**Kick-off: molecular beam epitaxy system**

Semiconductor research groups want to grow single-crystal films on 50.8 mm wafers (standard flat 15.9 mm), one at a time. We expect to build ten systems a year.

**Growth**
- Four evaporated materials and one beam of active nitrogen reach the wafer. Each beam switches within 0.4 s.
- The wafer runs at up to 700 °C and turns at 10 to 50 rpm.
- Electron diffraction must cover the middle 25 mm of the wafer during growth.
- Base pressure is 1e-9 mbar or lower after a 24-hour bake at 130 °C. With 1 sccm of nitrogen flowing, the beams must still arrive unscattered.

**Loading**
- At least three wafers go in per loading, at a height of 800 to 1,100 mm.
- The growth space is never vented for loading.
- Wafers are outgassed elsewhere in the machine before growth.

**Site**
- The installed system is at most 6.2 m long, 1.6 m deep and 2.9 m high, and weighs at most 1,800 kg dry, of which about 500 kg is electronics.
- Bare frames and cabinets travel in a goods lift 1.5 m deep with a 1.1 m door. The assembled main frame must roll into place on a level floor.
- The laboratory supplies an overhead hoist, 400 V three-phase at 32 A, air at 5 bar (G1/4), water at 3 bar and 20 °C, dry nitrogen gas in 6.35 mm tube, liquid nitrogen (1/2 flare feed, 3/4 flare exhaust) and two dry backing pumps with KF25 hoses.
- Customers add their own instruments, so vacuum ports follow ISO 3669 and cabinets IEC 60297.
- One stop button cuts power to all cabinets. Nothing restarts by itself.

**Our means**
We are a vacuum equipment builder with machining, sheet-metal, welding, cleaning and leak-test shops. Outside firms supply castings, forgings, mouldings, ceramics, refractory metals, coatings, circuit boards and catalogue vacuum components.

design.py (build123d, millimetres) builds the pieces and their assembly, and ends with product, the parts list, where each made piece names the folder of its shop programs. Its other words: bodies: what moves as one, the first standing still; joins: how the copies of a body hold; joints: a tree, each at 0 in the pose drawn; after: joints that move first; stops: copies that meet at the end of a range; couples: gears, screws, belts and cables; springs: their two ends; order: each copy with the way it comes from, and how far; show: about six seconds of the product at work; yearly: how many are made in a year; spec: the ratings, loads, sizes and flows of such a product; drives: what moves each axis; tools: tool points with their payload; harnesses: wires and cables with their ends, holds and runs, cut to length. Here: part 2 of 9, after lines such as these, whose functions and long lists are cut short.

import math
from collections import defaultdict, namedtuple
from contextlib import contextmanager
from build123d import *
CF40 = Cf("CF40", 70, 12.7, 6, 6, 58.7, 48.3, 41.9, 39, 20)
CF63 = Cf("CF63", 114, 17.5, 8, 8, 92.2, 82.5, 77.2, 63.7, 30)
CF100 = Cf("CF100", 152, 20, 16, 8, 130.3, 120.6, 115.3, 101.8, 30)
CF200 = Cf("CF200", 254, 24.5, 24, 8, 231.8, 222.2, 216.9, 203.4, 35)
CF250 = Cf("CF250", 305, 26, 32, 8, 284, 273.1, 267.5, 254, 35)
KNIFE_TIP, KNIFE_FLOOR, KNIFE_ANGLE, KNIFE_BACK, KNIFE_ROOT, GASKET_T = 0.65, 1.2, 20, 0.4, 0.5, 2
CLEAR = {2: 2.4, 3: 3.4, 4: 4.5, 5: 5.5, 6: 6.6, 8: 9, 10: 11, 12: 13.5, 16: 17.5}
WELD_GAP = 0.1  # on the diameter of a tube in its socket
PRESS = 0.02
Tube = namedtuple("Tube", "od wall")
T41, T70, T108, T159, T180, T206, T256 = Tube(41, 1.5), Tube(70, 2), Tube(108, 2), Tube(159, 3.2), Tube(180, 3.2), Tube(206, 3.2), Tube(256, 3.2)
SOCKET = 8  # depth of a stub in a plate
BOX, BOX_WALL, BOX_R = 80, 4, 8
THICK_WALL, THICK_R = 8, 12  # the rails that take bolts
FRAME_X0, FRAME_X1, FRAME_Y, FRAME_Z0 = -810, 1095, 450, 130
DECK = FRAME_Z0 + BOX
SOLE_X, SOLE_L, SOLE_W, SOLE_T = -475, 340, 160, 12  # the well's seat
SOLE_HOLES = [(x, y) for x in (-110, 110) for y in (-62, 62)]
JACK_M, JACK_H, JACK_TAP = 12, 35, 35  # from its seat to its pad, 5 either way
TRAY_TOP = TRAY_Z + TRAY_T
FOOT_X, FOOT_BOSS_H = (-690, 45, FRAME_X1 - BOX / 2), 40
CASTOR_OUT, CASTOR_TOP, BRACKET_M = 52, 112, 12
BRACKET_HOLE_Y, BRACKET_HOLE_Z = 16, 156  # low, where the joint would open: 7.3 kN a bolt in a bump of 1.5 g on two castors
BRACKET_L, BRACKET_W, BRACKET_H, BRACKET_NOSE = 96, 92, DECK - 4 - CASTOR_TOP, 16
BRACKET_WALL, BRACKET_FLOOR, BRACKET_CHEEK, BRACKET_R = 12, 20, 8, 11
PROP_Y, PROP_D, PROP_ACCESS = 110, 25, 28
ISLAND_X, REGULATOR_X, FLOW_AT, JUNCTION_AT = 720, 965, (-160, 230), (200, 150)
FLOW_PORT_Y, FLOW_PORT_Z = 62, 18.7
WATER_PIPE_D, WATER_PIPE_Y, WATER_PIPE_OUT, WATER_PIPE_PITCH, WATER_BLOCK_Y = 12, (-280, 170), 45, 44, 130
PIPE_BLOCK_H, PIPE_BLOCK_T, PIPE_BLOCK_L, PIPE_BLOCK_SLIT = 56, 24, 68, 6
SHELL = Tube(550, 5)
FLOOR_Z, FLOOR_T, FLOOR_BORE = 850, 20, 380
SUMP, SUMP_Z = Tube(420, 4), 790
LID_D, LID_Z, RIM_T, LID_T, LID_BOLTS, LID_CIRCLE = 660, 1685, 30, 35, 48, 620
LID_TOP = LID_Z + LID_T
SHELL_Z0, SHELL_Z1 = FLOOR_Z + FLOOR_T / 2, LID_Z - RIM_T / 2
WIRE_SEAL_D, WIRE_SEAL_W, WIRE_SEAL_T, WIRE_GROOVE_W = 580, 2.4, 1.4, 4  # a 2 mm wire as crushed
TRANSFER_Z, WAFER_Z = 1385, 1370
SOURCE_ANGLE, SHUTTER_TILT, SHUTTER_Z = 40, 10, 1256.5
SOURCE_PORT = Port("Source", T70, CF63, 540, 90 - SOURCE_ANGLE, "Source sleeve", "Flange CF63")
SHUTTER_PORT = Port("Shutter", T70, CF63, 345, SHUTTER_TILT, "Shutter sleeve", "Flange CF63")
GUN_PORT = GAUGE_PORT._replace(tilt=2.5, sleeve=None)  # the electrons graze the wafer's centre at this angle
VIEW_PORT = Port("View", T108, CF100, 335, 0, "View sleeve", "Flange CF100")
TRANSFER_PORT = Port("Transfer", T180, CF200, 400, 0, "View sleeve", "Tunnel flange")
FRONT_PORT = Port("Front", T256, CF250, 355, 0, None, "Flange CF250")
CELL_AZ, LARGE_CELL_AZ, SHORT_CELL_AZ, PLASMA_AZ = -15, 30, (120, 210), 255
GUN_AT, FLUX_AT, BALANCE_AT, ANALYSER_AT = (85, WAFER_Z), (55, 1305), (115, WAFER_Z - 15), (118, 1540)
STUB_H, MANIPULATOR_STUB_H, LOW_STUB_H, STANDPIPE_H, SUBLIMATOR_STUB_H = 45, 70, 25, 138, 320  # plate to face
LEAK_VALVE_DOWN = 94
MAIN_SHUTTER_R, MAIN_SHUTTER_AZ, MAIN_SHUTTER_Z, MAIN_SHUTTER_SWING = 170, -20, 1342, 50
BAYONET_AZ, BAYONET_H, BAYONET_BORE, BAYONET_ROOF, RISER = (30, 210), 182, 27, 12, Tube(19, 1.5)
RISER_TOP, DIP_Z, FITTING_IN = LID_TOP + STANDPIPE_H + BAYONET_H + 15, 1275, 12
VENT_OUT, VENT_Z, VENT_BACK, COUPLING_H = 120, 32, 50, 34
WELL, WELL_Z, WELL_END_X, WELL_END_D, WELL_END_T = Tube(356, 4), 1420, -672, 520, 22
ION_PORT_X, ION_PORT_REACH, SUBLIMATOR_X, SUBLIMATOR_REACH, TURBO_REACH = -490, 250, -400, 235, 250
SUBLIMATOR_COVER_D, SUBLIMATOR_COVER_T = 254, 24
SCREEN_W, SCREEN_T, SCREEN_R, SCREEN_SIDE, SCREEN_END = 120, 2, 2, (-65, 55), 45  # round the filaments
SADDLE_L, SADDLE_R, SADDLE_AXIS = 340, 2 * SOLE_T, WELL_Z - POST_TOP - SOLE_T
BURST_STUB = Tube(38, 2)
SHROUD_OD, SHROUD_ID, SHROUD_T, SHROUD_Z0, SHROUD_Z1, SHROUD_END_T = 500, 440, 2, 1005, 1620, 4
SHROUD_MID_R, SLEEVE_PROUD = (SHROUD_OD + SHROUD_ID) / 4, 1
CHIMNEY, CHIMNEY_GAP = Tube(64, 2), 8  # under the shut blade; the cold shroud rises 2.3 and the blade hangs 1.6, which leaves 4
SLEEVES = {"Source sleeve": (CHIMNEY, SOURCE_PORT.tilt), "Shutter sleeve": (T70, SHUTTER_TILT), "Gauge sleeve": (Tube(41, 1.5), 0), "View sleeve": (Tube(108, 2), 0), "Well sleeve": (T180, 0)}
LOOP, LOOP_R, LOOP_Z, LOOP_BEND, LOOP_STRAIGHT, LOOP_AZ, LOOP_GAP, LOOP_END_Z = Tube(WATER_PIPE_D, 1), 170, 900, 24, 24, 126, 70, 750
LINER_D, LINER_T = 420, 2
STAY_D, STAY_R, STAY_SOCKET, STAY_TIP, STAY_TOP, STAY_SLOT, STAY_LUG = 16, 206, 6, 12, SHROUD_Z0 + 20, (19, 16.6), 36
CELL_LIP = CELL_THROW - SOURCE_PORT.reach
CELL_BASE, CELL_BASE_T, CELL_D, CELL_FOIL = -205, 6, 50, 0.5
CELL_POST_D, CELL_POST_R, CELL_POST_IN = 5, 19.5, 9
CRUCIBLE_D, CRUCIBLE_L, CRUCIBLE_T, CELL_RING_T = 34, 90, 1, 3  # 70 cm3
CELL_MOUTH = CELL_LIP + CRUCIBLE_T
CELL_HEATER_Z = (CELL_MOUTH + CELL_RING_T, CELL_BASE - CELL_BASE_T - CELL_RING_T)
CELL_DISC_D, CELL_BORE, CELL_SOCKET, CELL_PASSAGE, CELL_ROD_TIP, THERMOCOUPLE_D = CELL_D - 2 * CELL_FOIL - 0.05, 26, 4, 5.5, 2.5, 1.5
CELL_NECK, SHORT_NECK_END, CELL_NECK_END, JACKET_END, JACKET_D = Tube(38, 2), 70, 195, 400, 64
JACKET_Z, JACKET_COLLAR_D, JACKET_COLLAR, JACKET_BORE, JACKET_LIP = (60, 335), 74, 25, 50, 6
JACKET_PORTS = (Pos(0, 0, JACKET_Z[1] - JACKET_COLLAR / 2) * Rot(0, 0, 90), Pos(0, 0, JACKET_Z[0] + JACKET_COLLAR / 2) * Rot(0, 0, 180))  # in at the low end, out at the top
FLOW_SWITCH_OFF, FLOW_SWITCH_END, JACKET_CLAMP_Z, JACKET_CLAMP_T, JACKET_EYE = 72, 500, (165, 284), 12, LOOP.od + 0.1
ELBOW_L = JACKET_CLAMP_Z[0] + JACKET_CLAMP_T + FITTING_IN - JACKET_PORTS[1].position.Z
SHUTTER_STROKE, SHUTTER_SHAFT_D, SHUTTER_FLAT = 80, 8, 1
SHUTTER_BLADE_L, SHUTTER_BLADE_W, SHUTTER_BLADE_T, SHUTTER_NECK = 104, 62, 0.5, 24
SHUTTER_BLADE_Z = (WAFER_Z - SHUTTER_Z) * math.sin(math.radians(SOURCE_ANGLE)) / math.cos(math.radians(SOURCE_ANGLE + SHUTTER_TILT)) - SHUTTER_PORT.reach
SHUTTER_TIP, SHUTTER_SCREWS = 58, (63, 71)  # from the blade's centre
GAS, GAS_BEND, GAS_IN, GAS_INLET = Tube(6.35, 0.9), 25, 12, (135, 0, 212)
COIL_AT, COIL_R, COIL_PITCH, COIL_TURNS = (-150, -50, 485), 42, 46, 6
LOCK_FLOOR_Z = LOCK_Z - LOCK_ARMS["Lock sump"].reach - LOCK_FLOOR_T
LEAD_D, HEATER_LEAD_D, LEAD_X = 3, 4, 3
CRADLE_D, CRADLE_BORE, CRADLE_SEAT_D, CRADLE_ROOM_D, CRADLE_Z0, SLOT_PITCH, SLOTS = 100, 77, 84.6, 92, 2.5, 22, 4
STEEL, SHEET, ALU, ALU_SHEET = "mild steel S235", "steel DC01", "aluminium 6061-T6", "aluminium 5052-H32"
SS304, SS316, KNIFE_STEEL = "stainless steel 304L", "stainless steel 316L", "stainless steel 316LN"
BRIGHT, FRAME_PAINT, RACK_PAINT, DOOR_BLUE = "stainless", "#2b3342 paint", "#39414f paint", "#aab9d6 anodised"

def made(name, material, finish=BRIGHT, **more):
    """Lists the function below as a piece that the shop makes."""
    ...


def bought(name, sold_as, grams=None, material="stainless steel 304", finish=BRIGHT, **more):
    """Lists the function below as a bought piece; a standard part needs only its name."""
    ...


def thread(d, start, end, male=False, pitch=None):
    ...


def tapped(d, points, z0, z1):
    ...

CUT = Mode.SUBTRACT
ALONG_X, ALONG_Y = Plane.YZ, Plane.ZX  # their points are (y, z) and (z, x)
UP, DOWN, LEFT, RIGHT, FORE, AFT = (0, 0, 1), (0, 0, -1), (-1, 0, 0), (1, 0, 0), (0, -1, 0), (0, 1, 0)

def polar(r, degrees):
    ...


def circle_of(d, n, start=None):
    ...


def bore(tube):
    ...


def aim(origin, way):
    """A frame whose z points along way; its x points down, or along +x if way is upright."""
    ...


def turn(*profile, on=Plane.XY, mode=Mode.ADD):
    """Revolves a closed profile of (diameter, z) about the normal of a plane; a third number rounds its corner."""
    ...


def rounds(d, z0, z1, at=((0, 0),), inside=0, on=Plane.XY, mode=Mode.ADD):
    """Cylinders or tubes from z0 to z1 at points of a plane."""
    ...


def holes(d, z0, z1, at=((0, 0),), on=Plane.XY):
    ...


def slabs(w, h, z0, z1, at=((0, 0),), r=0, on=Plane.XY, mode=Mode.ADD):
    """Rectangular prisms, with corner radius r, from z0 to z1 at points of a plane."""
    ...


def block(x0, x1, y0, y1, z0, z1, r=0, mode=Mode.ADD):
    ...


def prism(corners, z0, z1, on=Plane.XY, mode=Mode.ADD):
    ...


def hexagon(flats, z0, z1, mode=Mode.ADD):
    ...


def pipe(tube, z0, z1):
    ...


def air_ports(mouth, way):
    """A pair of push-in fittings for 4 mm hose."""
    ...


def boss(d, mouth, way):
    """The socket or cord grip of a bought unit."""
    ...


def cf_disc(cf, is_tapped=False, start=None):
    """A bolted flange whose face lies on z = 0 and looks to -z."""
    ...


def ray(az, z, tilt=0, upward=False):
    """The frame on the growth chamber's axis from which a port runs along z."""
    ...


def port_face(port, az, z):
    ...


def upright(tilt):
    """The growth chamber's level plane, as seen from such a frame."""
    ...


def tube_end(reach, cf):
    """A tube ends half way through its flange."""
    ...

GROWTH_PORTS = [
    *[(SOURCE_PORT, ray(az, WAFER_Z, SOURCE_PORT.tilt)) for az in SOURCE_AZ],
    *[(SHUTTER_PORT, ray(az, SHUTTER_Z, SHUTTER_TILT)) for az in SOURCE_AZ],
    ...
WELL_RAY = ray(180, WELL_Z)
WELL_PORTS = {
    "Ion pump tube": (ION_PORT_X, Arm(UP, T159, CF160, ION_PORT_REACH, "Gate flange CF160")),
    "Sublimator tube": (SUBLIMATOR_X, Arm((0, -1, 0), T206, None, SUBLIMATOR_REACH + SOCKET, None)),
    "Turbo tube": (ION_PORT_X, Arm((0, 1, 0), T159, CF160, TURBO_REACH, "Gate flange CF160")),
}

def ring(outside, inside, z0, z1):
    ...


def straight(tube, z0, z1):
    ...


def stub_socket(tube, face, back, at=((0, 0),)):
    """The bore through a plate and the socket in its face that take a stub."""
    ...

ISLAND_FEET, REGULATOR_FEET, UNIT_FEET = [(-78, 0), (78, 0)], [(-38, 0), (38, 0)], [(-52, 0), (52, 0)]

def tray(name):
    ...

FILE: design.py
@made("Growth tray", STEEL, FRAME_PAINT)
def make_growth_tray():
    return tray("Growth tray")


@made("Buffer tray", STEEL, FRAME_PAINT)
def make_buffer_tray():
    return tray("Buffer tray")


@made("Foot boss", STEEL, FRAME_PAINT)
def make_foot_boss():
    with BuildPart() as boss:
        turn((0, 0), (28, 0), (30, 1), (30, FOOT_BOSS_H), (0, FOOT_BOSS_H))
        holes(16, 0, FOOT_BOSS_H)
    return boss.part


@made("Castor bracket", ALU, "aluminium")
def make_castor_bracket():
    half = BRACKET_W / 2
    with BuildPart() as bracket:
        prism([(0, 0), (0, BRACKET_L), (BRACKET_NOSE, BRACKET_L), (BRACKET_H, BRACKET_NOSE), (BRACKET_H, 0)], -half, half, ALONG_Y)
        block(BRACKET_WALL, 2 * BRACKET_L, BRACKET_CHEEK - half, half - BRACKET_CHEEK, BRACKET_FLOOR, BRACKET_H, r=BRACKET_R, mode=CUT)
        holes(12, 0, BRACKET_FLOOR, [(CASTOR_OUT, 0)])
        holes(CLEAR[BRACKET_M], 0, BRACKET_WALL, [(s * BRACKET_HOLE_Y, BRACKET_HOLE_Z - CASTOR_TOP) for s in (-1, 1)], ALONG_X)
    return bracket.part


@made("Lock prop", "stainless steel 304")
def make_lock_prop():
    length = LOCK_FLOOR_Z - JACK_H - DECK
    with BuildPart() as prop:
        rounds(PROP_D, 0, length)
        holes(10, 0, 25)
        holes(JACK_M, length - JACK_TAP, length)
    return prop.part


def plug(wall, r):
    inside = BOX - 2 * wall
    with BuildPart() as cap:
        slabs(BOX, BOX, 0, 4, r=r)
        slabs(inside, inside, -16, 0, r=r - wall)
        slabs(inside - 6, inside - 6, -16, 0, mode=CUT)
    return cap.part


@bought("Post plug", "ribbed tube plug 80 x 80 x 4", 45, "LDPE", "black plastic")
def make_post_plug():
    return plug(BOX_WALL, BOX_R)


@bought("Rail plug", "ribbed tube plug 80 x 80 x 8", 42, "LDPE", "black plastic")
def make_rail_plug():
    return plug(THICK_WALL, THICK_R)


def levelling_foot(m, base, high, stud, seat):
    with BuildPart() as foot:
        turn((0, 0), (base, 0), (base, 5), (1.8 * m, high - 13), (m, high - 11), (m, high + stud), (0, high + stud))
        hexagon(1.5 * m, high - 9, high)
        hexagon(1.5 * m, seat - m / 2, seat)  # its lock nut
    return foot.part


@bought("Levelling foot", "rigid steel machine foot M16 with lock nut, stud 80, base 80, 1000 kg", 215, "zinc steel", "black plastic", threads=[thread(16, (0, 0, 35), (0, 0, 115), True)])
def make_levelling_foot():
    return levelling_foot(16, 80, 35, 80, FRAME_Z0 - FOOT_BOSS_H)


@bought("Jack screw", "stainless levelling screw M12 with lock nut and bronze-faced swivel pad of 30, 400 kg", 85, threads=[thread(JACK_M, (0, 0, 24), (0, 0, 59), True)])
def make_jack_screw():
    """Wound up to its vessel once all flanges are tight. Only the saddle is bolted down: the rest slides on these pads as it grows in a bake."""
    return levelling_foot(JACK_M, 30, 24, 35, JACK_H)


CASTOR = "levelling swivel castor 63, M12 stem, 500 kg"
CASTOR_WHEEL_AT = (-72, 22)


@bought("Castor housing", CASTOR, 1100, "aluminium", "#ecebe4 paint", threads=[thread(12, (0, 0, 0), (0, 0, 28), True)])
def make_castor_housing():
    with BuildPart() as housing:
        turn((0, 28), (12, 28), (12, 0), (72, 0), (72, -14), (86, -20), (98, -50), (98, -78), (88, -86), (0, -86))
        block(-12, 50, -17, 17, -86, -36, mode=CUT)
        holes(10, -50, 50, [CASTOR_WHEEL_AT], ALONG_Y)
    return housing.part


@bought("Castor wheel", CASTOR, 250, "PA6", "black plastic")
def make_castor_wheel():
    with BuildPart() as wheel:
        rounds(63, -16, 16, [CASTOR_WHEEL_AT], on=ALONG_Y)
        rounds(10, -42, 42, [CASTOR_WHEEL_AT], on=ALONG_Y)
    return wheel.part


# ---------------------------------------------------------------- services on the frame
ISLAND_PORTS = [(14 * k - 63, 0, 122) for k in range(10)]
ISLAND_SOCKETS = [(22 * k - 55, 42, z) for z, first in ((32, 0), (15, 1)) for k in range(first, 6)]  # the bus, then two rows of ports


@bought("Valve island", "fieldbus valve island, 10 x 5/2 solenoid valves 24 V 1 W, ten M8 ports", 1500, "aluminium", "black plastic")
def make_valve_island():
    with BuildPart() as island:
        slabs(176, 60, 0, 6, r=3)
        slabs(140, 70, 6, 50)
        slabs(12, 76, 50, 105, [port[:2] for port in ISLAND_PORTS])
        for port in ISLAND_PORTS:
            air_ports(port, UP)
        for mouth in ISLAND_SOCKETS:
            boss(12, mouth, AFT)
        holes(CLEAR[6], 0, 6, ISLAND_FEET)
    return island.part


@bought("Air regulator", "air filter regulator G1/4 with gauge, 0.5 to 8 bar", 580, "aluminium", "aluminium")
def make_air_regulator():
    with BuildPart() as unit:
        slabs(92, 56, 0, 6, r=3)
        block(-25, 25, 22, 28, 6, 150)
        block(-25, 25, -25, 22, 100, 150)
        rounds(34, 150, 190)
        turn((0, 20), (12, 20), (14, 30), (38, 40), (40, 100), (0, 100))
        rounds(42, -42, -25, [(125, 0)], on=ALONG_Y)
        rounds(20, 25, 30, [(0, 125)], inside=11.8, on=ALONG_X)  # G1/4 inlet port (ISO 228) for the house's air
        holes(CLEAR[6], 0, 6, REGULATOR_FEET)
    return unit.part


@bought("Flow controller", "mass flow controller 10 sccm nitrogen, 24 V 4 W, on its foot plate", 1000, finish="#2a2a34 paint")
def make_flow_controller():
    with BuildPart() as unit:
        slabs(124, 40, 0, 6, r=3)
        slabs(28, 76, 6, 31)
        slabs(26, 76, 31, 125, r=3)
        rounds(14.3, -FLOW_PORT_Y, FLOW_PORT_Y, [(FLOW_PORT_Z, 0)], on=ALONG_Y)
        holes(GAS.od, -FLOW_PORT_Y, FLOW_PORT_Y, [(FLOW_PORT_Z, 0)], ALONG_Y)  # compression fittings 1/4
        holes(CLEAR[6], 0, 6, UNIT_FEET)
    return unit.part


JUNCTION_L, JUNCTION_H, JUNCTION_SOCKETS = 84, 88, [(y, 45) for y in (-50, 0, 50)]


@bought("Junction box", "junction box with six M23 sockets, 48 V 20 A, on its foot plate", 1100, "aluminium", "#2a2a34 paint")
def make_junction_box():
    with BuildPart() as box:
        slabs(124, 60, 0, 6, r=3)
        slabs(JUNCTION_L - 20, 170, 6, 80, r=6)
        rounds(23, 0, JUNCTION_L / 2, JUNCTION_SOCKETS, on=ALONG_X)
        rounds(23, 80, JUNCTION_H, [(0, y) for y, _ in JUNCTION_SOCKETS])
        holes(CLEAR[6], 0, 6, UNIT_FEET)
    return box.part


BAKE_INLETS = [(x, 91, 50) for x in (-16, 16)]


@bought("Bake outlet", "bake-out distribution box 230 V, two zones of three fused and capped sockets with thermostat loops, on its foot plate", 1200, "aluminium", "#2a2a34 paint")
def make_bake_outlet():
    """For a bake, heating jackets with their own 150 C thermostats are strapped over all vessels, gates, ion pumps and the rod tube, and plugged in here.
    At 2 W/m2K the growth side's 4.5 m2 lose 1.2 kW of its 1.8, the buffer side's 2.5 m2 0.65 kW of its 1."""
    with BuildPart() as box:
        slabs(124, 60, 0, 6, r=3)
        slabs(64, 170, 6, 80, r=6)
        rounds(24, 80, 92, [(x, y) for x, *_ in BAKE_INLETS for y in (-50, 0, 50)])
        for mouth in BAKE_INLETS:
            boss(20, mouth, AFT)
        holes(CLEAR[6], 0, 6, UNIT_FEET)
    return box.part


WATER_PIPE = Tube(WATER_PIPE_D, 2)
WATER_PIPES = [(s * WATER_PIPE_PITCH / 2, WATER_PIPE_OUT) for s in (-1, 1)]


@made("Water pipe", "stainless steel 304")
def make_water_pipe():
    return straight(WATER_PIPE, *WATER_PIPE_Y)


@made("Pipe block", "acetal (POM)", "black plastic")
def make_pipe_block():
    """A twin clamp: its bolt crosses the slit between the two pipes."""
    across = (-PIPE_BLOCK_T / 2, PIPE_BLOCK_T / 2)
    with BuildPart() as clamp:
        slabs(PIPE_BLOCK_L, PIPE_BLOCK_H, *across, [(0, PIPE_BLOCK_H / 2)], on=ALONG_Y)
        holes(WATER_PIPE_D, *across, WATER_PIPES, ALONG_Y)
        slabs(WATER_PIPE_PITCH, PIPE_BLOCK_SLIT, *across, [(0, WATER_PIPE_OUT)], on=ALONG_Y, mode=CUT)
        holes(CLEAR[6], 0, PIPE_BLOCK_H, on=ALONG_X)
    return clamp.part


# ================================================================ growth chamber and pump well
@made("Growth shell", SS304)
def make_growth_shell():
    with BuildPart() as shell:
        pipe(SHELL, SHELL_Z0, SHELL_Z1)
        for port, axis in GROWTH_PORTS:
            holes(port.tube.od + WELD_GAP, 0, port.reach, on=Plane(axis))
        holes(WELL.od + WELD_GAP, 0, SHELL.od, on=Plane(WELL_RAY))
    return shell.part


LOOP_LEGS = [tuple((Rot(0, 0, LOOP_AZ + s * LOOP_GAP / 2) * Pos(LOOP_R, -s * (LOOP_STRAIGHT + LOOP_BEND))).position)[:2] for s in (-1, 1)]
BAYONET_PLACES = [polar(SHROUD_MID_R, az) for az in BAYONET_AZ]
STAY_PLACES = [polar(STAY_R, az) for az in BAYONET_AZ]
MAIN_SHUTTER_AT = polar(MAIN_SHUTTER_R, MAIN_SHUTTER_AZ)
SPARE_AT = (0, -220)  # the customer's port, over the shroud's roof and so out of the beams


@made("Growth floor", SS304)
def make_growth_floor():
    spigot = bore(SHELL) - WELD_GAP
    with BuildPart() as floor:
        turn((0, 0), (SHELL.od - 12, 0), (SHELL.od, 6), (SHELL.od, FLOOR_T / 2), (spigot, FLOOR_T / 2), (spigot, FLOOR_T), (0, FLOOR_T))
        holes(SUMP.od + WELD_GAP, 0, SOCKET)
        holes(FLOOR_BORE, 0, FLOOR_T)
        holes(STAY_D + WELD_GAP, FLOOR_T - STAY_SOCKET, FLOOR_T, STAY_PLACES)
    return floor.part


@made("Sump wall", SS304)
def make_sump_wall():
    return straight(SUMP, SUMP_Z + FLOOR_T, FLOOR_Z + SOCKET)


@made("Sump plate", SS304)
def make_sump_plate():
    d, spigot = SUMP.od + 10, bore(SUMP) - WELD_GAP
    with BuildPart() as plate:
        turn((0, 0), (d - 6, 0), (d, 3), (d, FLOOR_T), (spigot, FLOOR_T), (spigot, FLOOR_T + 3), (0, FLOOR_T + 3))
        holes(LOOP.od + WELD_GAP, 0, 2 * FLOOR_T, LOOP_LEGS)
    return plate.part


@made("Growth rim", SS304)
def make_growth_rim():
    with BuildPart() as rim:
        turn((bore(SHELL), 0), (LID_D - 2, 0), (LID_D, -1), (LID_D, 1 - RIM_T), (LID_D - 2, -RIM_T), (bore(SHELL), -RIM_T))
        holes(SHELL.od + WELD_GAP, -RIM_T, -RIM_T / 2)
        rounds(WIRE_SEAL_D + WIRE_GROOVE_W, -WIRE_SEAL_T, 0, inside=WIRE_SEAL_D - WIRE_GROOVE_W, mode=CUT)
        holes(CLEAR[10], -RIM_T, 0, circle_of(LID_CIRCLE, LID_BOLTS))
    return rim.part


@bought("Wire seal", "copper wire seal 580 x 2", 52, "copper", "copper")
def make_wire_seal():
    return ring(WIRE_SEAL_D + WIRE_SEAL_W, WIRE_SEAL_D - WIRE_SEAL_W, -WIRE_SEAL_T, 0)


@made("Growth lid", SS304)
def make_growth_lid():
    with BuildPart() as lid:
        turn((0, 0), (LID_D - 2, 0), (LID_D, 1), (LID_D, LID_T - 2), (LID_D - 4, LID_T), (0, LID_T))
        holes(10, 0, 22, circle_of(LID_CIRCLE, LID_BOLTS))
        holes(12, LID_T - 22, LID_T, circle_of(540, 3, 60))  # for the hoist's eye bolts
        stub_socket(T159, LID_T, 0)
        stub_socket(T41, LID_T, 0, [*BAYONET_PLACES, MAIN_SHUTTER_AT, SPARE_AT])
    return lid.part


def coped(tube, end, wall_bore, wall_plane):
    """A tube along z whose inner end follows the bore of the vessel that it is set into."""
    with BuildPart() as piece:
        pipe(tube, 0, end)
        holes(wall_bore, -1000, 1000, on=wall_plane)
    return piece.part


def port_tube(port):
    return coped(port.tube, tube_end(port.reach, port.cf), bore(SHELL), upright(port.tilt))


@made("Source tube", SS304)
def make_source_tube():
    return port_tube(SOURCE_PORT)


@made("Shutter tube", SS304)
def make_shutter_tube():
    return port_tube(SHUTTER_PORT)


@made("View tube", SS304)
def make_view_tube():
    return port_tube(VIEW_PORT)


@made("Transfer tube", SS304)
def make_transfer_tube():
    return port_tube(TRANSFER_PORT)


@made("Front tube", SS304)
def make_front_tube():
    return port_tube(FRONT_PORT)


@made("Well shell", SS304)
def make_well_shell():
    with BuildPart() as well:
        pipe(WELL, 0, SOCKET - WELL_END_X)
        holes(bore(SHELL), -1000, 1000, on=upright(0))
        for x, arm in WELL_PORTS.values():
            holes(arm.tube.od + WELD_GAP, 0, arm.reach, on=Plane(WELL_RAY.inverse() * aim((x, 0, WELL_Z), arm.way)))
    return well.part


@made("Well end", SS304)
def make_well_end():
    with BuildPart() as end:
        turn((0, 0), (WELL_END_D - 4, 0), (WELL_END_D, 2), (WELL_END_D, WELL_END_T - 2), (WELL_END_D - 4, WELL_END_T), (0, WELL_END_T))
        holes(WELL.od + WELD_GAP, 0, SOCKET)
        stub_socket(BURST_STUB, WELL_END_T, 0)
    return end.part


def well_tube(name):
    arm = WELL_PORTS[name][1]
    return coped(arm.tube, tube_end(arm.reach, arm.cf), bore(WELL), ALONG_X if arm.way == UP else ALONG_Y)


@made("Ion pump tube", SS304)
def make_ion_pump_tube():
    return well_tube("Ion pump tube")


@made("Sublimator tube", SS304)
def make_sublimator_tube():
    return well_tube("Sublimator tube")


@made("Turbo tube", SS304)
def make_turbo_tube():
    return well_tube("Turbo tube")


@made("Well saddle", SS304)
def make_well_saddle():
    """A folded plate, whose two legs are cut to the well."""
    high, across = 2 * SADDLE_AXIS, (-SOLE_W / 2, SOLE_W / 2)
    with BuildPart() as saddle:
        slabs(high, SADDLE_L, *across, [(SADDLE_AXIS, 0)], SADDLE_R + SOLE_T, ALONG_Y)
        slabs(high - 2 * SOLE_T, SADDLE_L - 2 * SOLE_T, *across, [(SADDLE_AXIS, 0)], SADDLE_R, ALONG_Y, CUT)
        split(bisect_by=Plane.XY.offset(SADDLE_AXIS), keep=Keep.BOTTOM)
        holes(WELL.od + WELD_GAP, -SADDLE_L, SADDLE_L, [(0, SADDLE_AXIS)], ALONG_X)
        holes(CLEAR[12], 0, SOLE_T, SOLE_HOLES)
    return saddle.part


@bought("Burst disc", "weldable UHV burst disc on a tube of 38, opens at 0.7 bar", 420)
def make_burst_disc():
    """Spares the chamber if the shroud leaks liquid nitrogen into it."""
    with BuildPart() as disc:
        turn((0, -SOCKET), (BURST_STUB.od, -SOCKET), (BURST_STUB.od, 25), (62, 25), (62, 54), (58, 56), (0, 56))
        holes(bore(BURST_STUB), -SOCKET, 35)
        holes(54, 35.5, 53)
        for on, at in ((ALONG_X, (0, 45)), (ALONG_Y, (45, 0))):
            holes(14, -40, 40, [at], on)
    return disc.part


@made("Sublimator cover", SS304)
def make_sublimator_cover():
    d, t = SUBLIMATOR_COVER_D, SUBLIMATOR_COVER_T
    with BuildPart() as cover:
        turn((0, 0), (d - 4, 0), (d, 2), (d, t - 2), (d - 4, t), (0, t))
        holes(T206.od + WELD_GAP, 0, SOCKET)
        stub_socket(T41, t, 0)
    return cover.part


@made("Sublimator screen", SS304)
def make_sublimator_screen():
    """An angle of sheet that hides the filaments from the wafer and from the turbopump."""
    (y0, y1), top, half = SCREEN_SIDE, SUBLIMATOR_REACH + SOCKET, SCREEN_W / 2
    with BuildPart() as screen:
        with BuildSketch(ALONG_X.offset(-half)) as section:
            Polygon((y0, SCREEN_END), (y1, SCREEN_END), (y1, top), (y1 - SCREEN_T, top), (y1 - SCREEN_T, SCREEN_END + SCREEN_T), (y0, SCREEN_END + SCREEN_T), align=None)
            for inset in (SCREEN_T, 0):
                fillet(section.vertices().sort_by_distance((y1 - inset, SCREEN_END + inset, 0))[0], SCREEN_R + SCREEN_T - inset)
        extrude(amount=SCREEN_W)
    return screen.part


@made("Front cover", KNIFE_STEEL)
def make_front_cover():
    with BuildPart() as cover:
        cf_disc(CF250)
        stub_socket(T70, CF250.thick, 0)
        stub_socket(T41, CF250.thick, 0, [(LEAK_VALVE_DOWN, 0)])
    return cover.part


# ---------------------------------------------------------------- cryoshroud and liner
GUN_SLEEVE_RAY = ray(GUN_AT[0], WAFER_Z - SHROUD_MID_R * math.tan(math.radians(GUN_PORT.tilt)))
SHROUD_PORTS = [(port.sleeve, axis) for port, axis in GROWTH_PORTS if port.sleeve] + [("Gauge sleeve", GUN_SLEEVE_RAY), ("Well sleeve", WELL_RAY)]


def shroud_skin(od):
    with BuildPart() as skin:
        pipe(Tube(od, SHROUD_T), SHROUD_Z0, SHROUD_Z1)
        for name, axis in SHROUD_PORTS:
            holes(SLEEVES[name][0].od + WELD_GAP, 0, SHROUD_OD, on=Plane(axis))
    return skin.part


@made("Shroud outer skin", SS304)
def make_shroud_outer_skin():
    return shroud_skin(SHROUD_OD)


@made("Shroud inner skin", SS304)
def make_shroud_inner_skin():
    return shroud_skin(SHROUD_ID + 2 * SHROUD_T)


@made("Shroud foot ring", SS304)
def make_shroud_foot_ring():
    """Its two lugs slide on the stays, upward and inward, as the shroud cools."""
    with BuildPart() as foot:
        with BuildSketch():
            Circle(SHROUD_OD / 2)
            Circle(SHROUD_ID / 2, mode=CUT)
            with PolarLocations(STAY_R, len(BAYONET_AZ), BAYONET_AZ[0]):
                RectangleRounded(STAY_LUG + 6, STAY_LUG, 6)
                RectangleRounded(*STAY_SLOT, 4, mode=CUT)
        extrude(amount=-SHROUD_END_T)
    return foot.part


@made("Shroud stay", SS304)
def make_shroud_stay():
    """Keeps the hanging shroud from swinging by more than 0.3; its cone finds the lug as the lid is lowered. It is tacked, so that its socket stays vented."""
    length = STAY_TOP - FLOOR_Z - FLOOR_T + STAY_SOCKET
    with BuildPart() as stay:
        turn((0, 0), (STAY_D, 0), (STAY_D, length - STAY_TIP), (4, length), (0, length))
    return stay.part


@made("Shroud roof", SS304)
def make_shroud_roof():
    with BuildPart() as roof:
        rounds(SHROUD_OD, 0, SHROUD_END_T, inside=CRADLE_D + 20)
        holes(RISER.od + WELD_GAP, 0, SHROUD_END_T, BAYONET_PLACES)
        holes(16, 0, SHROUD_END_T, [MAIN_SHUTTER_AT])
    return roof.part


def sleeve(name):
    """Lines a passage through both skins and stands proud of each, for the weld."""
    tube, tilt = SLEEVES[name]
    with BuildPart() as piece:
        pipe(tube, 0, SHROUD_OD)
        rounds(SHROUD_OD + 2 * SLEEVE_PROUD, -1000, 1000, inside=SHROUD_ID - 2 * SLEEVE_PROUD, on=upright(tilt), mode=Mode.INTERSECT)
    return piece.part


CHIMNEY_MOUTH = Plane(ray(0, WAFER_Z, SOURCE_PORT.tilt).inverse() * ray(0, SHUTTER_Z, SHUTTER_TILT) * ALONG_X.offset(CHIMNEY_GAP - SHUTTER_FLAT).location)


@made("Source sleeve", "copper OFHC", "copper")
def make_source_sleeve():
    """A cold chimney round the furnace, which the shut blade lids. It parts the sources, and leads 400 W to the liquid nitrogen with its tip under 0 C."""
    with BuildPart() as chimney:
        pipe(CHIMNEY, 0, SHROUD_OD)
        rounds(SHROUD_OD + 2 * SLEEVE_PROUD, -1000, 1000, on=upright(SOURCE_PORT.tilt), mode=Mode.INTERSECT)
        split(bisect_by=CHIMNEY_MOUTH, keep=Keep.TOP)
    return chimney.part


@made("Shutter sleeve", SS304)
def make_shutter_sleeve():
    return sleeve("Shutter sleeve")


@made("Gauge sleeve", SS304)
def make_gauge_sleeve():
    return sleeve("Gauge sleeve")


@made("View sleeve", SS304)
def make_view_sleeve():
    return sleeve("View sleeve")


@made("Well sleeve", SS304)
def make_well_sleeve():
    return sleeve("Well sleeve")


@made("Nitrogen riser", SS304)
def make_nitrogen_riser():
    """Takes the boil-off from under the roof."""
    return straight(RISER, 0, RISER_TOP - SHROUD_Z1)


@made("Nitrogen dip tube", SS304)
def make_nitrogen_dip_tube():
    """Ends well under the liquid's level, just above a shutter's sleeve."""
    return straight(RISER, DIP_Z - SHROUD_Z1, RISER_TOP - SHROUD_Z1)


@made("Bayonet", KNIFE_STEEL)
def make_bayonet():
    """The vacuum jacket that carries a riser at its warm top end."""
    with BuildPart() as bayonet:
        turn((0, SOCKET), (T41.od + WELD_GAP, SOCKET), (T41.od + WELD_GAP, 0), (70, 0), (70, 25), (44, 25), (44, 82), (32, 97), (32, BAYONET_H - 8), (24, BAYONET_H), (0, BAYONET_H))
        holes(BAYONET_BORE, 0, BAYONET_H - BAYONET_ROOF)
        holes(RISER.od + WELD_GAP, 0, BAYONET_H)
    return bayonet.part


@bought("Vent elbow", "cryogenic vent elbow, 19 mm compression fitting to 3/4 flare, with 1.5 bar relief valve", 900)
def make_vent_elbow():
    """The boil-off leaves to the rear, by the house's exhaust line. The long barrel holds the relief valve, which is shut."""
    back = Plane(aim((0, 0, VENT_Z), FORE))
    with BuildPart() as elbow:
        hexagon(32, 0, 14)
        slabs(44, 36, 14, 50, r=4)
        rounds(34, -VENT_OUT, -22, [(0, VENT_Z)], on=ALONG_X)
        rounds(44, -VENT_OUT, 25 - VENT_OUT, [(0, VENT_Z)], on=ALONG_X)
        turn((0, 0), (27, 0), (27, VENT_BACK - 5), (17, VENT_BACK), (0, VENT_BACK), on=back)  # flare 3/4 (SAE J513)
        holes(RISER.od, 0, FITTING_IN)
        holes(bore(RISER), 0, VENT_Z + bore(RISER) / 2)
        holes(15, 0, VENT_BACK, on=back)
        holes(bore(RISER), 10 - VENT_OUT, -30, [(0, VENT_Z)], ALONG_X)
        holes(10, 0, VENT_BACK, [(0, -45)], back)  # the relief blows to the rear too
    return elbow.part


@bought("Feed coupling", "cryogenic coupling, 19 mm compression fitting to 1/2 flare", 60)
def make_feed_coupling():
    with BuildPart() as coupling:
        hexagon(24, 0, 16)
        turn((0, 16), (19, 16), (19, COUPLING_H - 4), (11, COUPLING_H), (0, COUPLING_H))
        holes(RISER.od, 0, FITTING_IN)
        holes(10, 0, COUPLING_H)
    return coupling.part


def bent(tube, path):
    with BuildPart() as piece:
        with BuildSketch(Plane(path[0] @ 0, z_dir=path[0] % 0)):
            Circle(tube.od / 2)
            Circle(bore(tube) / 2, mode=CUT)
        sweep(path=path)
    return piece.part


def water_loop_path():
    start, end = ((*polar(LOOP_R, LOOP_AZ + s * LOOP_GAP / 2), LOOP_Z) for s in (-1, 1))
    first, last = LOOP_LEGS
    with BuildLine() as path:
        FilletPolyline((*first, LOOP_END_Z), (*first, LOOP_Z), start, radius=LOOP_BEND)
        ThreePointArc(start, (*polar(LOOP_R, LOOP_AZ + 180), LOOP_Z), end)
        FilletPolyline(end, (*last, LOOP_Z), (*last, LOOP_END_Z), radius=LOOP_BEND)
    return path.wire().order_edges()


@made("Water loop", SS316)
def make_water_loop():
    return bent(LOOP, water_loop_path())


@made("Liner tray", SS304)
def make_liner_tray():
    """Catches flakes, which are sucked out through the front port."""
    with BuildPart() as liner:
        rounds(LINER_D, 0, LINER_T)
        holes(STAY_D + 6, 0, LINER_T, STAY_PLACES)
    return liner.part


# ---------------------------------------------------------------- effusion cells
CELL_POSTS = circle_of(2 * CELL_POST_R, 3)
CELL_LEADS = [(0, -9), (0, 9)]
CELL_RODS = circle_of(43.6, 4)
CELL_ROD_HOLE, CELL_LEAD_HOLE, THERMOCOUPLE_HOLE = CELL_ROD_TIP + 0.1, LEAD_D + 0.2, THERMOCOUPLE_D + 0.2


@made("Cell flange", KNIFE_STEEL)
def make_cell_flange():
    with BuildPart() as flange:
        cf_disc(CF63)
        holes(CELL_BORE, 0, CF63.thick)
        holes(CELL_NECK.od + WELD_GAP, CF63.thick - CELL_SOCKET, CF63.thick)
        holes(CELL_POST_D, 0, CELL_POST_IN, CELL_POSTS)
    return flange.part


@made("Cell neck", SS304)
def make_cell_neck():
    return straight(CELL_NECK, CF63.thick - CELL_SOCKET, CELL_NECK_END)


@made("Cell nipple", KNIFE_STEEL)
def make_cell_nipple():
    """A short cell's flange, turned in one with its neck."""
    with BuildPart() as nipple:
        cf_disc(CF63)
        rounds(CELL_NECK.od, CF63.thick, SHORT_NECK_END)
        holes(CELL_BORE, 0, SHORT_NECK_END)
        holes(bore(CELL_NECK), SHORT_NECK_END - SOCKET, SHORT_NECK_END)
        holes(CELL_POST_D, 0, CELL_POST_IN, CELL_POSTS)
    return nipple.part


@made("Long neck", SS316)
def make_long_neck():
    """The vacuum wall of the large source; its spigot closes the water jacket."""
    z0, z1, neck, spigot = CF63.thick - CELL_SOCKET, JACKET_Z[1], CELL_NECK.od, JACKET_BORE - WELD_GAP
    with BuildPart() as body:
        turn((0, z0), (neck, z0), (neck, z1 - JACKET_LIP), (spigot, z1 - JACKET_LIP), (spigot, z1), (54, z1), (54, JACKET_END - 8), (neck, JACKET_END - 4), (neck, JACKET_END), (0, JACKET_END))
        holes(bore(CELL_NECK), z0, JACKET_END)
    return body.part


@made("Cell jacket", SS316)
def make_cell_jacket():
    """Water rises between its bore and the neck, and keeps flange and feedthrough cool; the furnace's heat goes to its chimney."""
    (z0, z1), collar = JACKET_Z, JACKET_COLLAR_D
    with BuildPart() as jacket:
        turn((0, z0), (collar - 2, z0), (collar, z0 + 1), (collar, z1 - 1), (collar - 2, z1), (0, z1))
        rounds(collar, z0 + JACKET_COLLAR, z1 - JACKET_COLLAR, inside=JACKET_D, mode=CUT)
        holes(CELL_NECK.od + WELD_GAP, z0, z1)
        holes(JACKET_BORE, z0 + JACKET_LIP, z1)
        for port in JACKET_PORTS:
            holes(LOOP.od + WELD_GAP, 0, collar, on=Plane(port * ALONG_X.location))
    return jacket.part


def jacket_elbow_path():
    with BuildLine() as path:
        FilletPolyline((JACKET_BORE / 2, 0, 0), (FLOW_SWITCH_OFF, 0, 0), (FLOW_SWITCH_OFF, 0, ELBOW_L), radius=LOOP_BEND)
    return path.wire().order_edges()


@made("Jacket elbow", SS316)
def make_jacket_elbow():
    return bent(LOOP, jacket_elbow_path())

@made("Jacket clamp", ALU, "aluminium")
def make_jacket_clamp():
    """A fork that a set screw holds on the jacket; the flow switch sits between the eyes of two."""
    t = JACKET_CLAMP_T
    with BuildPart() as clamp:
        block(-FLOW_SWITCH_OFF - 16, -20, -16, 16, 0, t, r=8)
        block(-44, 14, -44, 44, 0, t, r=6)
        holes(JACKET_D, 0, t)
        block(0, 20, -JACKET_D / 2, JACKET_D / 2, 0, t, mode=CUT)
        holes(JACKET_EYE, 0, t, [(-FLOW_SWITCH_OFF, 0)])
        holes(4, 0, JACKET_D, [(t / 2, 0)], ALONG_Y)
    return clamp.part


FLOW_SWITCH_Z = (JACKET_CLAMP_Z[0] + JACKET_CLAMP_T, JACKET_CLAMP_Z[1])
FLOW_SWITCH_SOCKET = (-42, 0, sum(FLOW_SWITCH_Z) / 2)


@bought("Flow switch", "in-line water flow switch 1 l/min, 24 V, 12 mm compression inlet and tube outlet", 750)
def make_flow_switch():
    (z0, z1), (out, _, middle) = FLOW_SWITCH_Z, FLOW_SWITCH_SOCKET
    with BuildPart() as switch:
        turn((0, z0), (40, z0), (40, z0 + 20), (32, z0 + 20), (32, z1 - 20), (40, z1 - 20), (40, z1), (LOOP.od, z1), (LOOP.od, FLOW_SWITCH_END), (0, FLOW_SWITCH_END))
        rounds(12, out, 0, [(0, middle)], on=ALONG_X)
        holes(LOOP.od, z0, z0 + FITTING_IN)
        holes(bore(LOOP), z0, FLOW_SWITCH_END)
    return switch.part


CELL_VENT_D, CELL_VENT_Z = 1.5, -2


@made("Cell post", "molybdenum", "steel")
def make_cell_post():
    """Two small bores vent the blind hole that it is pressed into."""
    z0, z1, d = CELL_BASE - CELL_BASE_T, CELL_POST_IN - 1, CELL_POST_D + PRESS
    with BuildPart() as post:
        rounds(d, z0, z1)
        holes(CELL_VENT_D, CELL_VENT_Z - 1, z1)
        holes(CELL_VENT_D, -d, d, [(0, CELL_VENT_Z)], ALONG_X)
    return post.part


@made("Cell base", "tantalum", "steel")
def make_cell_base():
    with BuildPart() as base:
        rounds(CELL_DISC_D, -CELL_BASE_T, 0)
        holes(CELL_POST_D, -CELL_BASE_T, 0, CELL_POSTS)
        holes(CELL_PASSAGE, -CELL_BASE_T, 0, [(0, 0), *CELL_LEADS])
    return base.part


CELL_WRAP = Tube(CELL_D, CELL_FOIL)


@made("Cell shield", "tantalum", "steel")
def make_cell_shield():
    return straight(CELL_WRAP, CELL_MOUTH, CELL_BASE)


@made("Cell ring", "tantalum", "steel")
def make_cell_ring():
    """Holds the heater's rods at the mouth; the crucible hangs in it by its lip."""
    with BuildPart() as retainer:
        rounds(CELL_DISC_D, 0, CELL_RING_T, inside=CRUCIBLE_D + 0.4)
        holes(CELL_ROD_HOLE, 0, CELL_RING_T, CELL_RODS)
    return retainer.part


@made("Heater ring", "ceramic BN", "white plastic")
def make_heater_ring():
    """Holds the rods' other ends, and keeps leads and thermocouple off the base."""
    with BuildPart() as disc:
        rounds(CELL_DISC_D - 0.15, 0, CELL_RING_T, inside=THERMOCOUPLE_HOLE)
        holes(CELL_ROD_HOLE, 0, CELL_RING_T, CELL_RODS)
        holes(CELL_LEAD_HOLE, 0, CELL_RING_T, CELL_LEADS)
    return disc.part


@bought("Cell heater", "tantalum strip heater cage 40 V 600 W, 1300 C, on notched alumina rods", 95, "tantalum", "steel")
def make_cell_heater():
    z0, z1 = CELL_HEATER_Z[0], CELL_HEATER_Z[1] - 0.3
    with BuildPart() as heater:
        rounds(39, z0 + 3, z1, inside=38)
        for k in range(6):  # slits from alternate ends make one meander
            slabs(50, 2, z0 + 9 * (k % 2), z1 - 6 * (1 - k % 2), on=Plane.XY.rotated((0, 0, 30 * k + 30)), mode=CUT)
        rounds(5, z0 + 0.5, z1, CELL_RODS)  # with room to grow
        rounds(CELL_ROD_TIP, z0 - 2, z1 + 2, CELL_RODS)
        slabs(5, 13, z1 - 1, z1, [(0, -12.7), (0, 12.7)])
        holes(LEAD_D, z1 - 1, z1, CELL_LEADS)
    return heater.part


@made("Crucible", "ceramic PBN", "white plastic")
def make_crucible():
    inside = CRUCIBLE_D - 2 * CRUCIBLE_T
    with BuildPart() as crucible:
        turn((inside, 0), (48, 0), (48, CRUCIBLE_T), (CRUCIBLE_D, CRUCIBLE_T), (CRUCIBLE_D - 2, CRUCIBLE_L), (0, CRUCIBLE_L), (0, CRUCIBLE_L - CRUCIBLE_T), (inside - 2, CRUCIBLE_L - CRUCIBLE_T))
        for z, r in ((CRUCIBLE_L - CRUCIBLE_T, 5), (CRUCIBLE_L, 5 + CRUCIBLE_T)):
            fillet(crucible.edges().filter_by(GeomType.CIRCLE).filter_by_position(Axis.Z, z - 0.01, z + 0.01), r)
    return crucible.part


def cell_feedthrough(z):
    """Welds into the end of the neck; two leads reach the heater and a thermocouple the crucible's floor."""
    with BuildPart() as unit:
        turn((0, z - 5), (bore(CELL_NECK) - WELD_GAP, z - 5), (bore(CELL_NECK) - WELD_GAP, z), (CELL_NECK.od, z), (CELL_NECK.od, z + 12), (28, z + 14), (28, z + 36), (0, z + 36))
        rounds(LEAD_D, CELL_HEATER_Z[1] - 3, z - 5, CELL_LEADS)
        rounds(THERMOCOUPLE_D, CELL_LIP + CRUCIBLE_L + 0.5, z - 5)
    return unit.part


@bought("Short feedthrough", "weldable feedthrough, 2 x 20 A and type C thermocouple, leads 285", 190)
def make_short_feedthrough():
    return cell_feedthrough(SHORT_NECK_END)


@bought("Cell feedthrough", "weldable feedthrough, 2 x 20 A and type C thermocouple, leads 410", 210)
def make_cell_feedthrough():
    return cell_feedthrough(CELL_NECK_END)


@bought("Long feedthrough", "weldable feedthrough, 2 x 20 A and type C thermocouple, leads 615", 240)
def make_long_feedthrough():
    return cell_feedthrough(JACKET_END)


@bought("Cell plug", "angled circular plug, 4 poles, 20 A", 90, "aluminium", "black anodised")
def make_cell_plug():
    with BuildPart() as plug:
        rounds(33, -12, 26)
        rounds(24, 0, 48, [(0, 13)], on=ALONG_X)
        holes(28, -12, 0)
    return plug.part


PLASMA, MATCH_Z = "water-cooled RF nitrogen atom source CF63, 600 W, with matching box and gas valve", (105, 195)
PLASMA_STUBS, PLASMA_STUB_X, N_JACK_D, N_JACK_Y, N_JACK_Z = [(-14, 80), (14, 80)], 55, 15.88, -63, 150


@bought("Plasma source", PLASMA, 3400)
def make_plasma_source():
    out, _, high = GAS_INLET
    with BuildPart() as source:
        cf_disc(CF63)
        rounds(CELL_D, CELL_LIP, KNIFE_FLOOR)
        holes(20, CELL_LIP, CELL_LIP + 60)
        rounds(48, CF63.thick, MATCH_Z[0])
        rounds(16, MATCH_Z[0], high + 12)
        rounds(14, 0, out, [(0, high)], on=ALONG_X)
        rounds(26, out - 30, out, [(0, high)], on=ALONG_X)
        holes(GAS.od, out - GAS_IN, out, [(0, high)], ALONG_X)  # compression fitting 1/4
        holes(4, 0, out, [(0, high)], ALONG_X)
        holes(5, CELL_LIP, high + 4)
        rounds(LOOP.od, 6, PLASMA_STUB_X, PLASMA_STUBS, on=ALONG_X)  # water runs in to the coil round the discharge tube and back
        holes(bore(LOOP), 6, PLASMA_STUB_X, PLASMA_STUBS, ALONG_X)
        holes(6, CELL_LIP + 70, PLASMA_STUBS[0][1], [(10, y) for y, _ in PLASMA_STUBS])
        turn((26, CELL_LIP + 5), (44, CELL_LIP + 5), (44, CELL_LIP + 75), (12, CELL_LIP + 75), (12, CELL_LIP + 65), (26, CELL_LIP + 65), mode=CUT)
    return source.part


@bought("Matching box", PLASMA, 1800, "aluminium", "#76868e paint")
def make_matching_box():
    with BuildPart() as box:
        slabs(90, 90, *MATCH_Z, r=5)
        rounds(N_JACK_D, N_JACK_Y, -45, [(N_JACK_Z, 0)], on=ALONG_Y)  # N jack
        holes(16, *MATCH_Z)
    return box.part


def gas_line_path(ease=3):
    """Over the length "ease" each level leg passes into the coil's pitch."""
    inlet = port_face(SOURCE_PORT, PLASMA_AZ, WAFER_Z) * Pos(*GAS_INLET)
    x, y, z = FLOW_AT[0], FLOW_AT[1] - FLOW_PORT_Y, TRAY_TOP + FLOW_PORT_Z
    with BuildLine() as path:
        helix = Helix(COIL_PITCH, COIL_TURNS * COIL_PITCH, COIL_R, COIL_AT, mode=Mode.PRIVATE)
        coil = helix.trim(ease / helix.length, 1 - ease / helix.length)
        add(coil)
        way_in, way_out = ([coil @ end + (coil % end) * side * ease] * bool(ease) for end, side in ((0, -1), (1, 1)))
        FilletPolyline((inlet * Pos(-GAS_IN, 0)).position, (inlet * Pos(190, 0)).position, helix @ 0 - (0, 90, 0), *way_in, coil @ 0, radius=GAS_BEND)
        FilletPolyline(coil @ 1, *way_out, helix @ 1 + (0, 70, 0), (x, 40, 430), (x, y - 50, z), (x, y + GAS_IN, z), radius=GAS_BEND)
    return path.wire().order_edges()


@made("Gas line", SS316)
def make_gas_line():
    """From the plasma source to the flow controller; its coil gives as the chamber grows in a bake."""
    return bent(GAS, gas_line_path())


# ---------------------------------------------------------------- shutters
SHUTTER_DRIVE = "bellows-sealed pneumatic linear actuator CF63, bore 25, stroke 80, with reed switches"
PISTON_Z, SHUTTER_AIR, SHUTTER_LEAD = 90, (45, 0, 83), (28, 0, 106)


@bought("Shutter actuator", SHUTTER_DRIVE, 2100)
def make_shutter_actuator():
    with BuildPart() as case:
        cf_disc(CF63)
        turn((0, CF63.thick), (44, CF63.thick), (44, 75), (60, 75), (60, 90), (40, 90), (40, 168), (52, 168), (52, 186), (0, 186))
        air_ports(SHUTTER_AIR, RIGHT)
        boss(9, SHUTTER_LEAD, RIGHT)
        holes(SHUTTER_SHAFT_D + 0.1, 0, PISTON_Z)
        slabs(30, 19, PISTON_Z, PISTON_Z + 10 + SHUTTER_STROKE, r=9, mode=CUT)  # an oval bore keeps the blade level
    return case.part


@bought("Shutter shaft", SHUTTER_DRIVE, 150, threads=[thread(3, (-SHUTTER_FLAT, 0, SHUTTER_BLADE_Z + z), (SHUTTER_SHAFT_D / 2, 0, SHUTTER_BLADE_Z + z)) for z in SHUTTER_SCREWS])
def make_shutter_shaft():
    tip = SHUTTER_BLADE_Z + SHUTTER_TIP
    with BuildPart() as shaft:
        rounds(SHUTTER_SHAFT_D, tip, PISTON_Z)
        slabs(29.9, 18.9, PISTON_Z, PISTON_Z + 10, r=9)
        block(-5, -SHUTTER_FLAT, -5, 5, tip, tip + 19, mode=CUT)
        holes(3, -5, 5, [(0, SHUTTER_BLADE_Z + z) for z in SHUTTER_SCREWS], ALONG_X)
    return shaft.part


@made("Shutter blade", "tantalum", "steel")
def make_shutter_blade():
    with BuildPart() as blade:
        with BuildSketch():
            SlotOverall(SHUTTER_BLADE_L, SHUTTER_BLADE_W)
        extrude(amount=SHUTTER_BLADE_T)
        block(0, SHUTTER_SCREWS[1] + 5, -SHUTTER_NECK / 2, SHUTTER_NECK / 2, 0, SHUTTER_BLADE_T, r=2)
        holes(CLEAR[3], 0, SHUTTER_BLADE_T, [(x, 0) for x in SHUTTER_SCREWS])
    return blade.part


MAIN_DRIVE = "magnetic rotary feedthrough CF40 with pneumatic vane actuator, 0.8 N m"
MAIN_SHAFT_END = MAIN_SHUTTER_Z - LID_TOP - LOW_STUB_H
MAIN_BLADE_D, MAIN_BLADE_T, MAIN_AIR = 110, 1.5, (0, 42, 75)  # the beams that reach the wafer fill 94 at the blade


@bought("Main shutter feedthrough", MAIN_DRIVE, 620, finish="#3f86c8 paint", threads=[thread(30, (0, 0, 62), (0, 0, 68), True, 1)])
def make_main_shutter_feedthrough():
    with BuildPart() as case:
        cf_disc(CF40)
        rounds(46, CF40.thick, 62)
        rounds(30, 62, 68)
        holes(10.1, 0, 30)
        holes(24, 30, 55)
    return case.part


@bought("Main shutter actuator", MAIN_DRIVE, 260, "aluminium", "black anodised", threads=[thread(30, (0, 0, 62), (0, 0, 69), pitch=1)])
def make_main_shutter_actuator():
    with BuildPart() as case:
        turn((0, 62), (54, 62), (54, 115), (50, 118), (0, 118))
        air_ports(MAIN_AIR, AFT)
        holes(30, 62, 69)
    return case.part


@bought("Main shutter shaft", MAIN_DRIVE, 340, threads=tapped(4, [(0, 0)], MAIN_SHAFT_END, MAIN_SHAFT_END + 12))
def make_main_shutter_shaft():
    with BuildPart() as shaft:
        rounds(10, MAIN_SHAFT_END, 30)
        rounds(23.9, 30, 55)
        slabs(6.4, 6.4, MAIN_SHAFT_END - 1.2, MAIN_SHAFT_END, r=1)  # the square that drives the blade
        holes(4, MAIN_SHAFT_END - 2, MAIN_SHAFT_END + 12)
    return shaft.part


@made("Main shutter blade", "molybdenum", "steel")
def make_main_shutter_blade():
    with BuildPart() as blade:
        rounds(MAIN_BLADE_D, -MAIN_BLADE_T, 0, [(-MAIN_SHUTTER_R, 0)])
        block(-MAIN_SHUTTER_R, 12, -12, 12, -MAIN_BLADE_T, 0, r=6)
        slabs(6.5, 6.5, -MAIN_BLADE_T, 0, r=1, mode=CUT)
    return blade.part


# ================================================================ bought vacuum units
def viewport_flange(cf, view, glass):
    with BuildPart() as flange:
        cf_disc(cf)
        rounds(view + 11, cf.thick, cf.thick + 3)
        holes(view, 0, cf.thick + 3)
        holes(view + 3, cf.thick + 1.5 - glass, cf.thick + 1.5)
    return flange.part


def viewport_glass(cf, view, glass):
    return ring(view + 3, 0, cf.thick + 1.5 - glass, cf.thick + 1.5)


VIEW63, VIEW100, VIEW200 = (CF63, 59, 4), (CF100, 96, 6), (CF200, 140, 9)  # flange, clear view, glass
SHUTTERED_VIEWPORT = "vacuum viewport CF100, view 96, with flap shutter on a bellows-sealed knob with friction brake"
SHUTTERED_SCREEN = "phosphor screen viewport CF100, view 96, with flap shutter on a bellows-sealed knob with friction brake"
FLAP_X, FLAP_Z, FLAP_D, FLAP_TAIL, FLAP_SPINDLE, FLAP_LUG_Y, FLAP_KNOB_Y, FLAP_SWING = 24.5, 8, 88, 5, 5, (74, 79), (82, 100), 90


def spindle_on_top(shape):
    """The pattern falls below the wafer's plane, so the screen's spindle and mask keep to the upper half."""
    with BuildPart() as handed:
        add(shape)
        mirror(about=Plane.YZ, mode=Mode.REPLACE)
    return handed.part


def shuttered_flange():
    """A fixed mask covers the strip of glass that the flap leaves free."""
    flange, pivot = viewport_flange(*VIEW100), [(FLAP_Z, FLAP_X)]
    with BuildPart() as port:
        add(flange)
        block(FLAP_X + FLAP_TAIL + 1, VIEW100[1] / 2 + 1, -38, 38, FLAP_Z - 0.5, FLAP_Z + 0.5)
        rounds(13, 69, FLAP_KNOB_Y[0], pivot, on=ALONG_Y)
        holes(FLAP_SPINDLE + 0.1, -48, FLAP_KNOB_Y[0], pivot, ALONG_Y)
        block(FLAP_X - 4.2, FLAP_X + 1, FLAP_LUG_Y[0] - 0.05, FLAP_LUG_Y[1] + 0.05, FLAP_Z - 4.2, FLAP_Z + 1, mode=CUT)  # a quarter turn for the stop lug
    return port.part


def flap():
    pivot = [(FLAP_Z, FLAP_X)]
    with BuildPart() as shutter:
        rounds(FLAP_D, FLAP_Z - 0.5, FLAP_Z + 0.5)
        split(bisect_by=ALONG_X.offset(FLAP_X + FLAP_TAIL), keep=Keep.BOTTOM)
        rounds(FLAP_SPINDLE, -47, FLAP_KNOB_Y[1], pivot, on=ALONG_Y)
        block(FLAP_X - 4, FLAP_X, *FLAP_LUG_Y, FLAP_Z - 1, FLAP_Z + 1)
        rounds(16, FLAP_KNOB_Y[0] + 0.1, FLAP_KNOB_Y[1], pivot, on=ALONG_Y)
    return shutter.part


@bought("Viewport CF63", "vacuum viewport CF63, view 59", 1017)
def make_viewport_cf63():
    return viewport_flange(*VIEW63)


@bought("Viewport CF63 glass", "vacuum viewport CF63, view 59", 29, "glass", "clear")
def make_viewport_cf63_glass():
    return viewport_glass(*VIEW63)


@bought("Filter viewport", "vacuum viewport CF63, view 59, cobalt glass", 1017)
def make_filter_viewport():
    return viewport_flange(*VIEW63)


@bought("Filter viewport glass", "vacuum viewport CF63, view 59, cobalt glass", 29, "glass", "#2f5fae plastic")
def make_filter_viewport_glass():
    return viewport_glass(*VIEW63)


@bought("Viewport CF100", SHUTTERED_VIEWPORT, 1720)
def make_viewport_cf100():
    return shuttered_flange()


@bought("Viewport CF100 glass", SHUTTERED_VIEWPORT, 112, "glass", "clear")
def make_viewport_cf100_glass():
    return viewport_glass(*VIEW100)


@bought("Viewport CF100 flap", SHUTTERED_VIEWPORT, 90)
def make_viewport_cf100_flap():
    return flap()
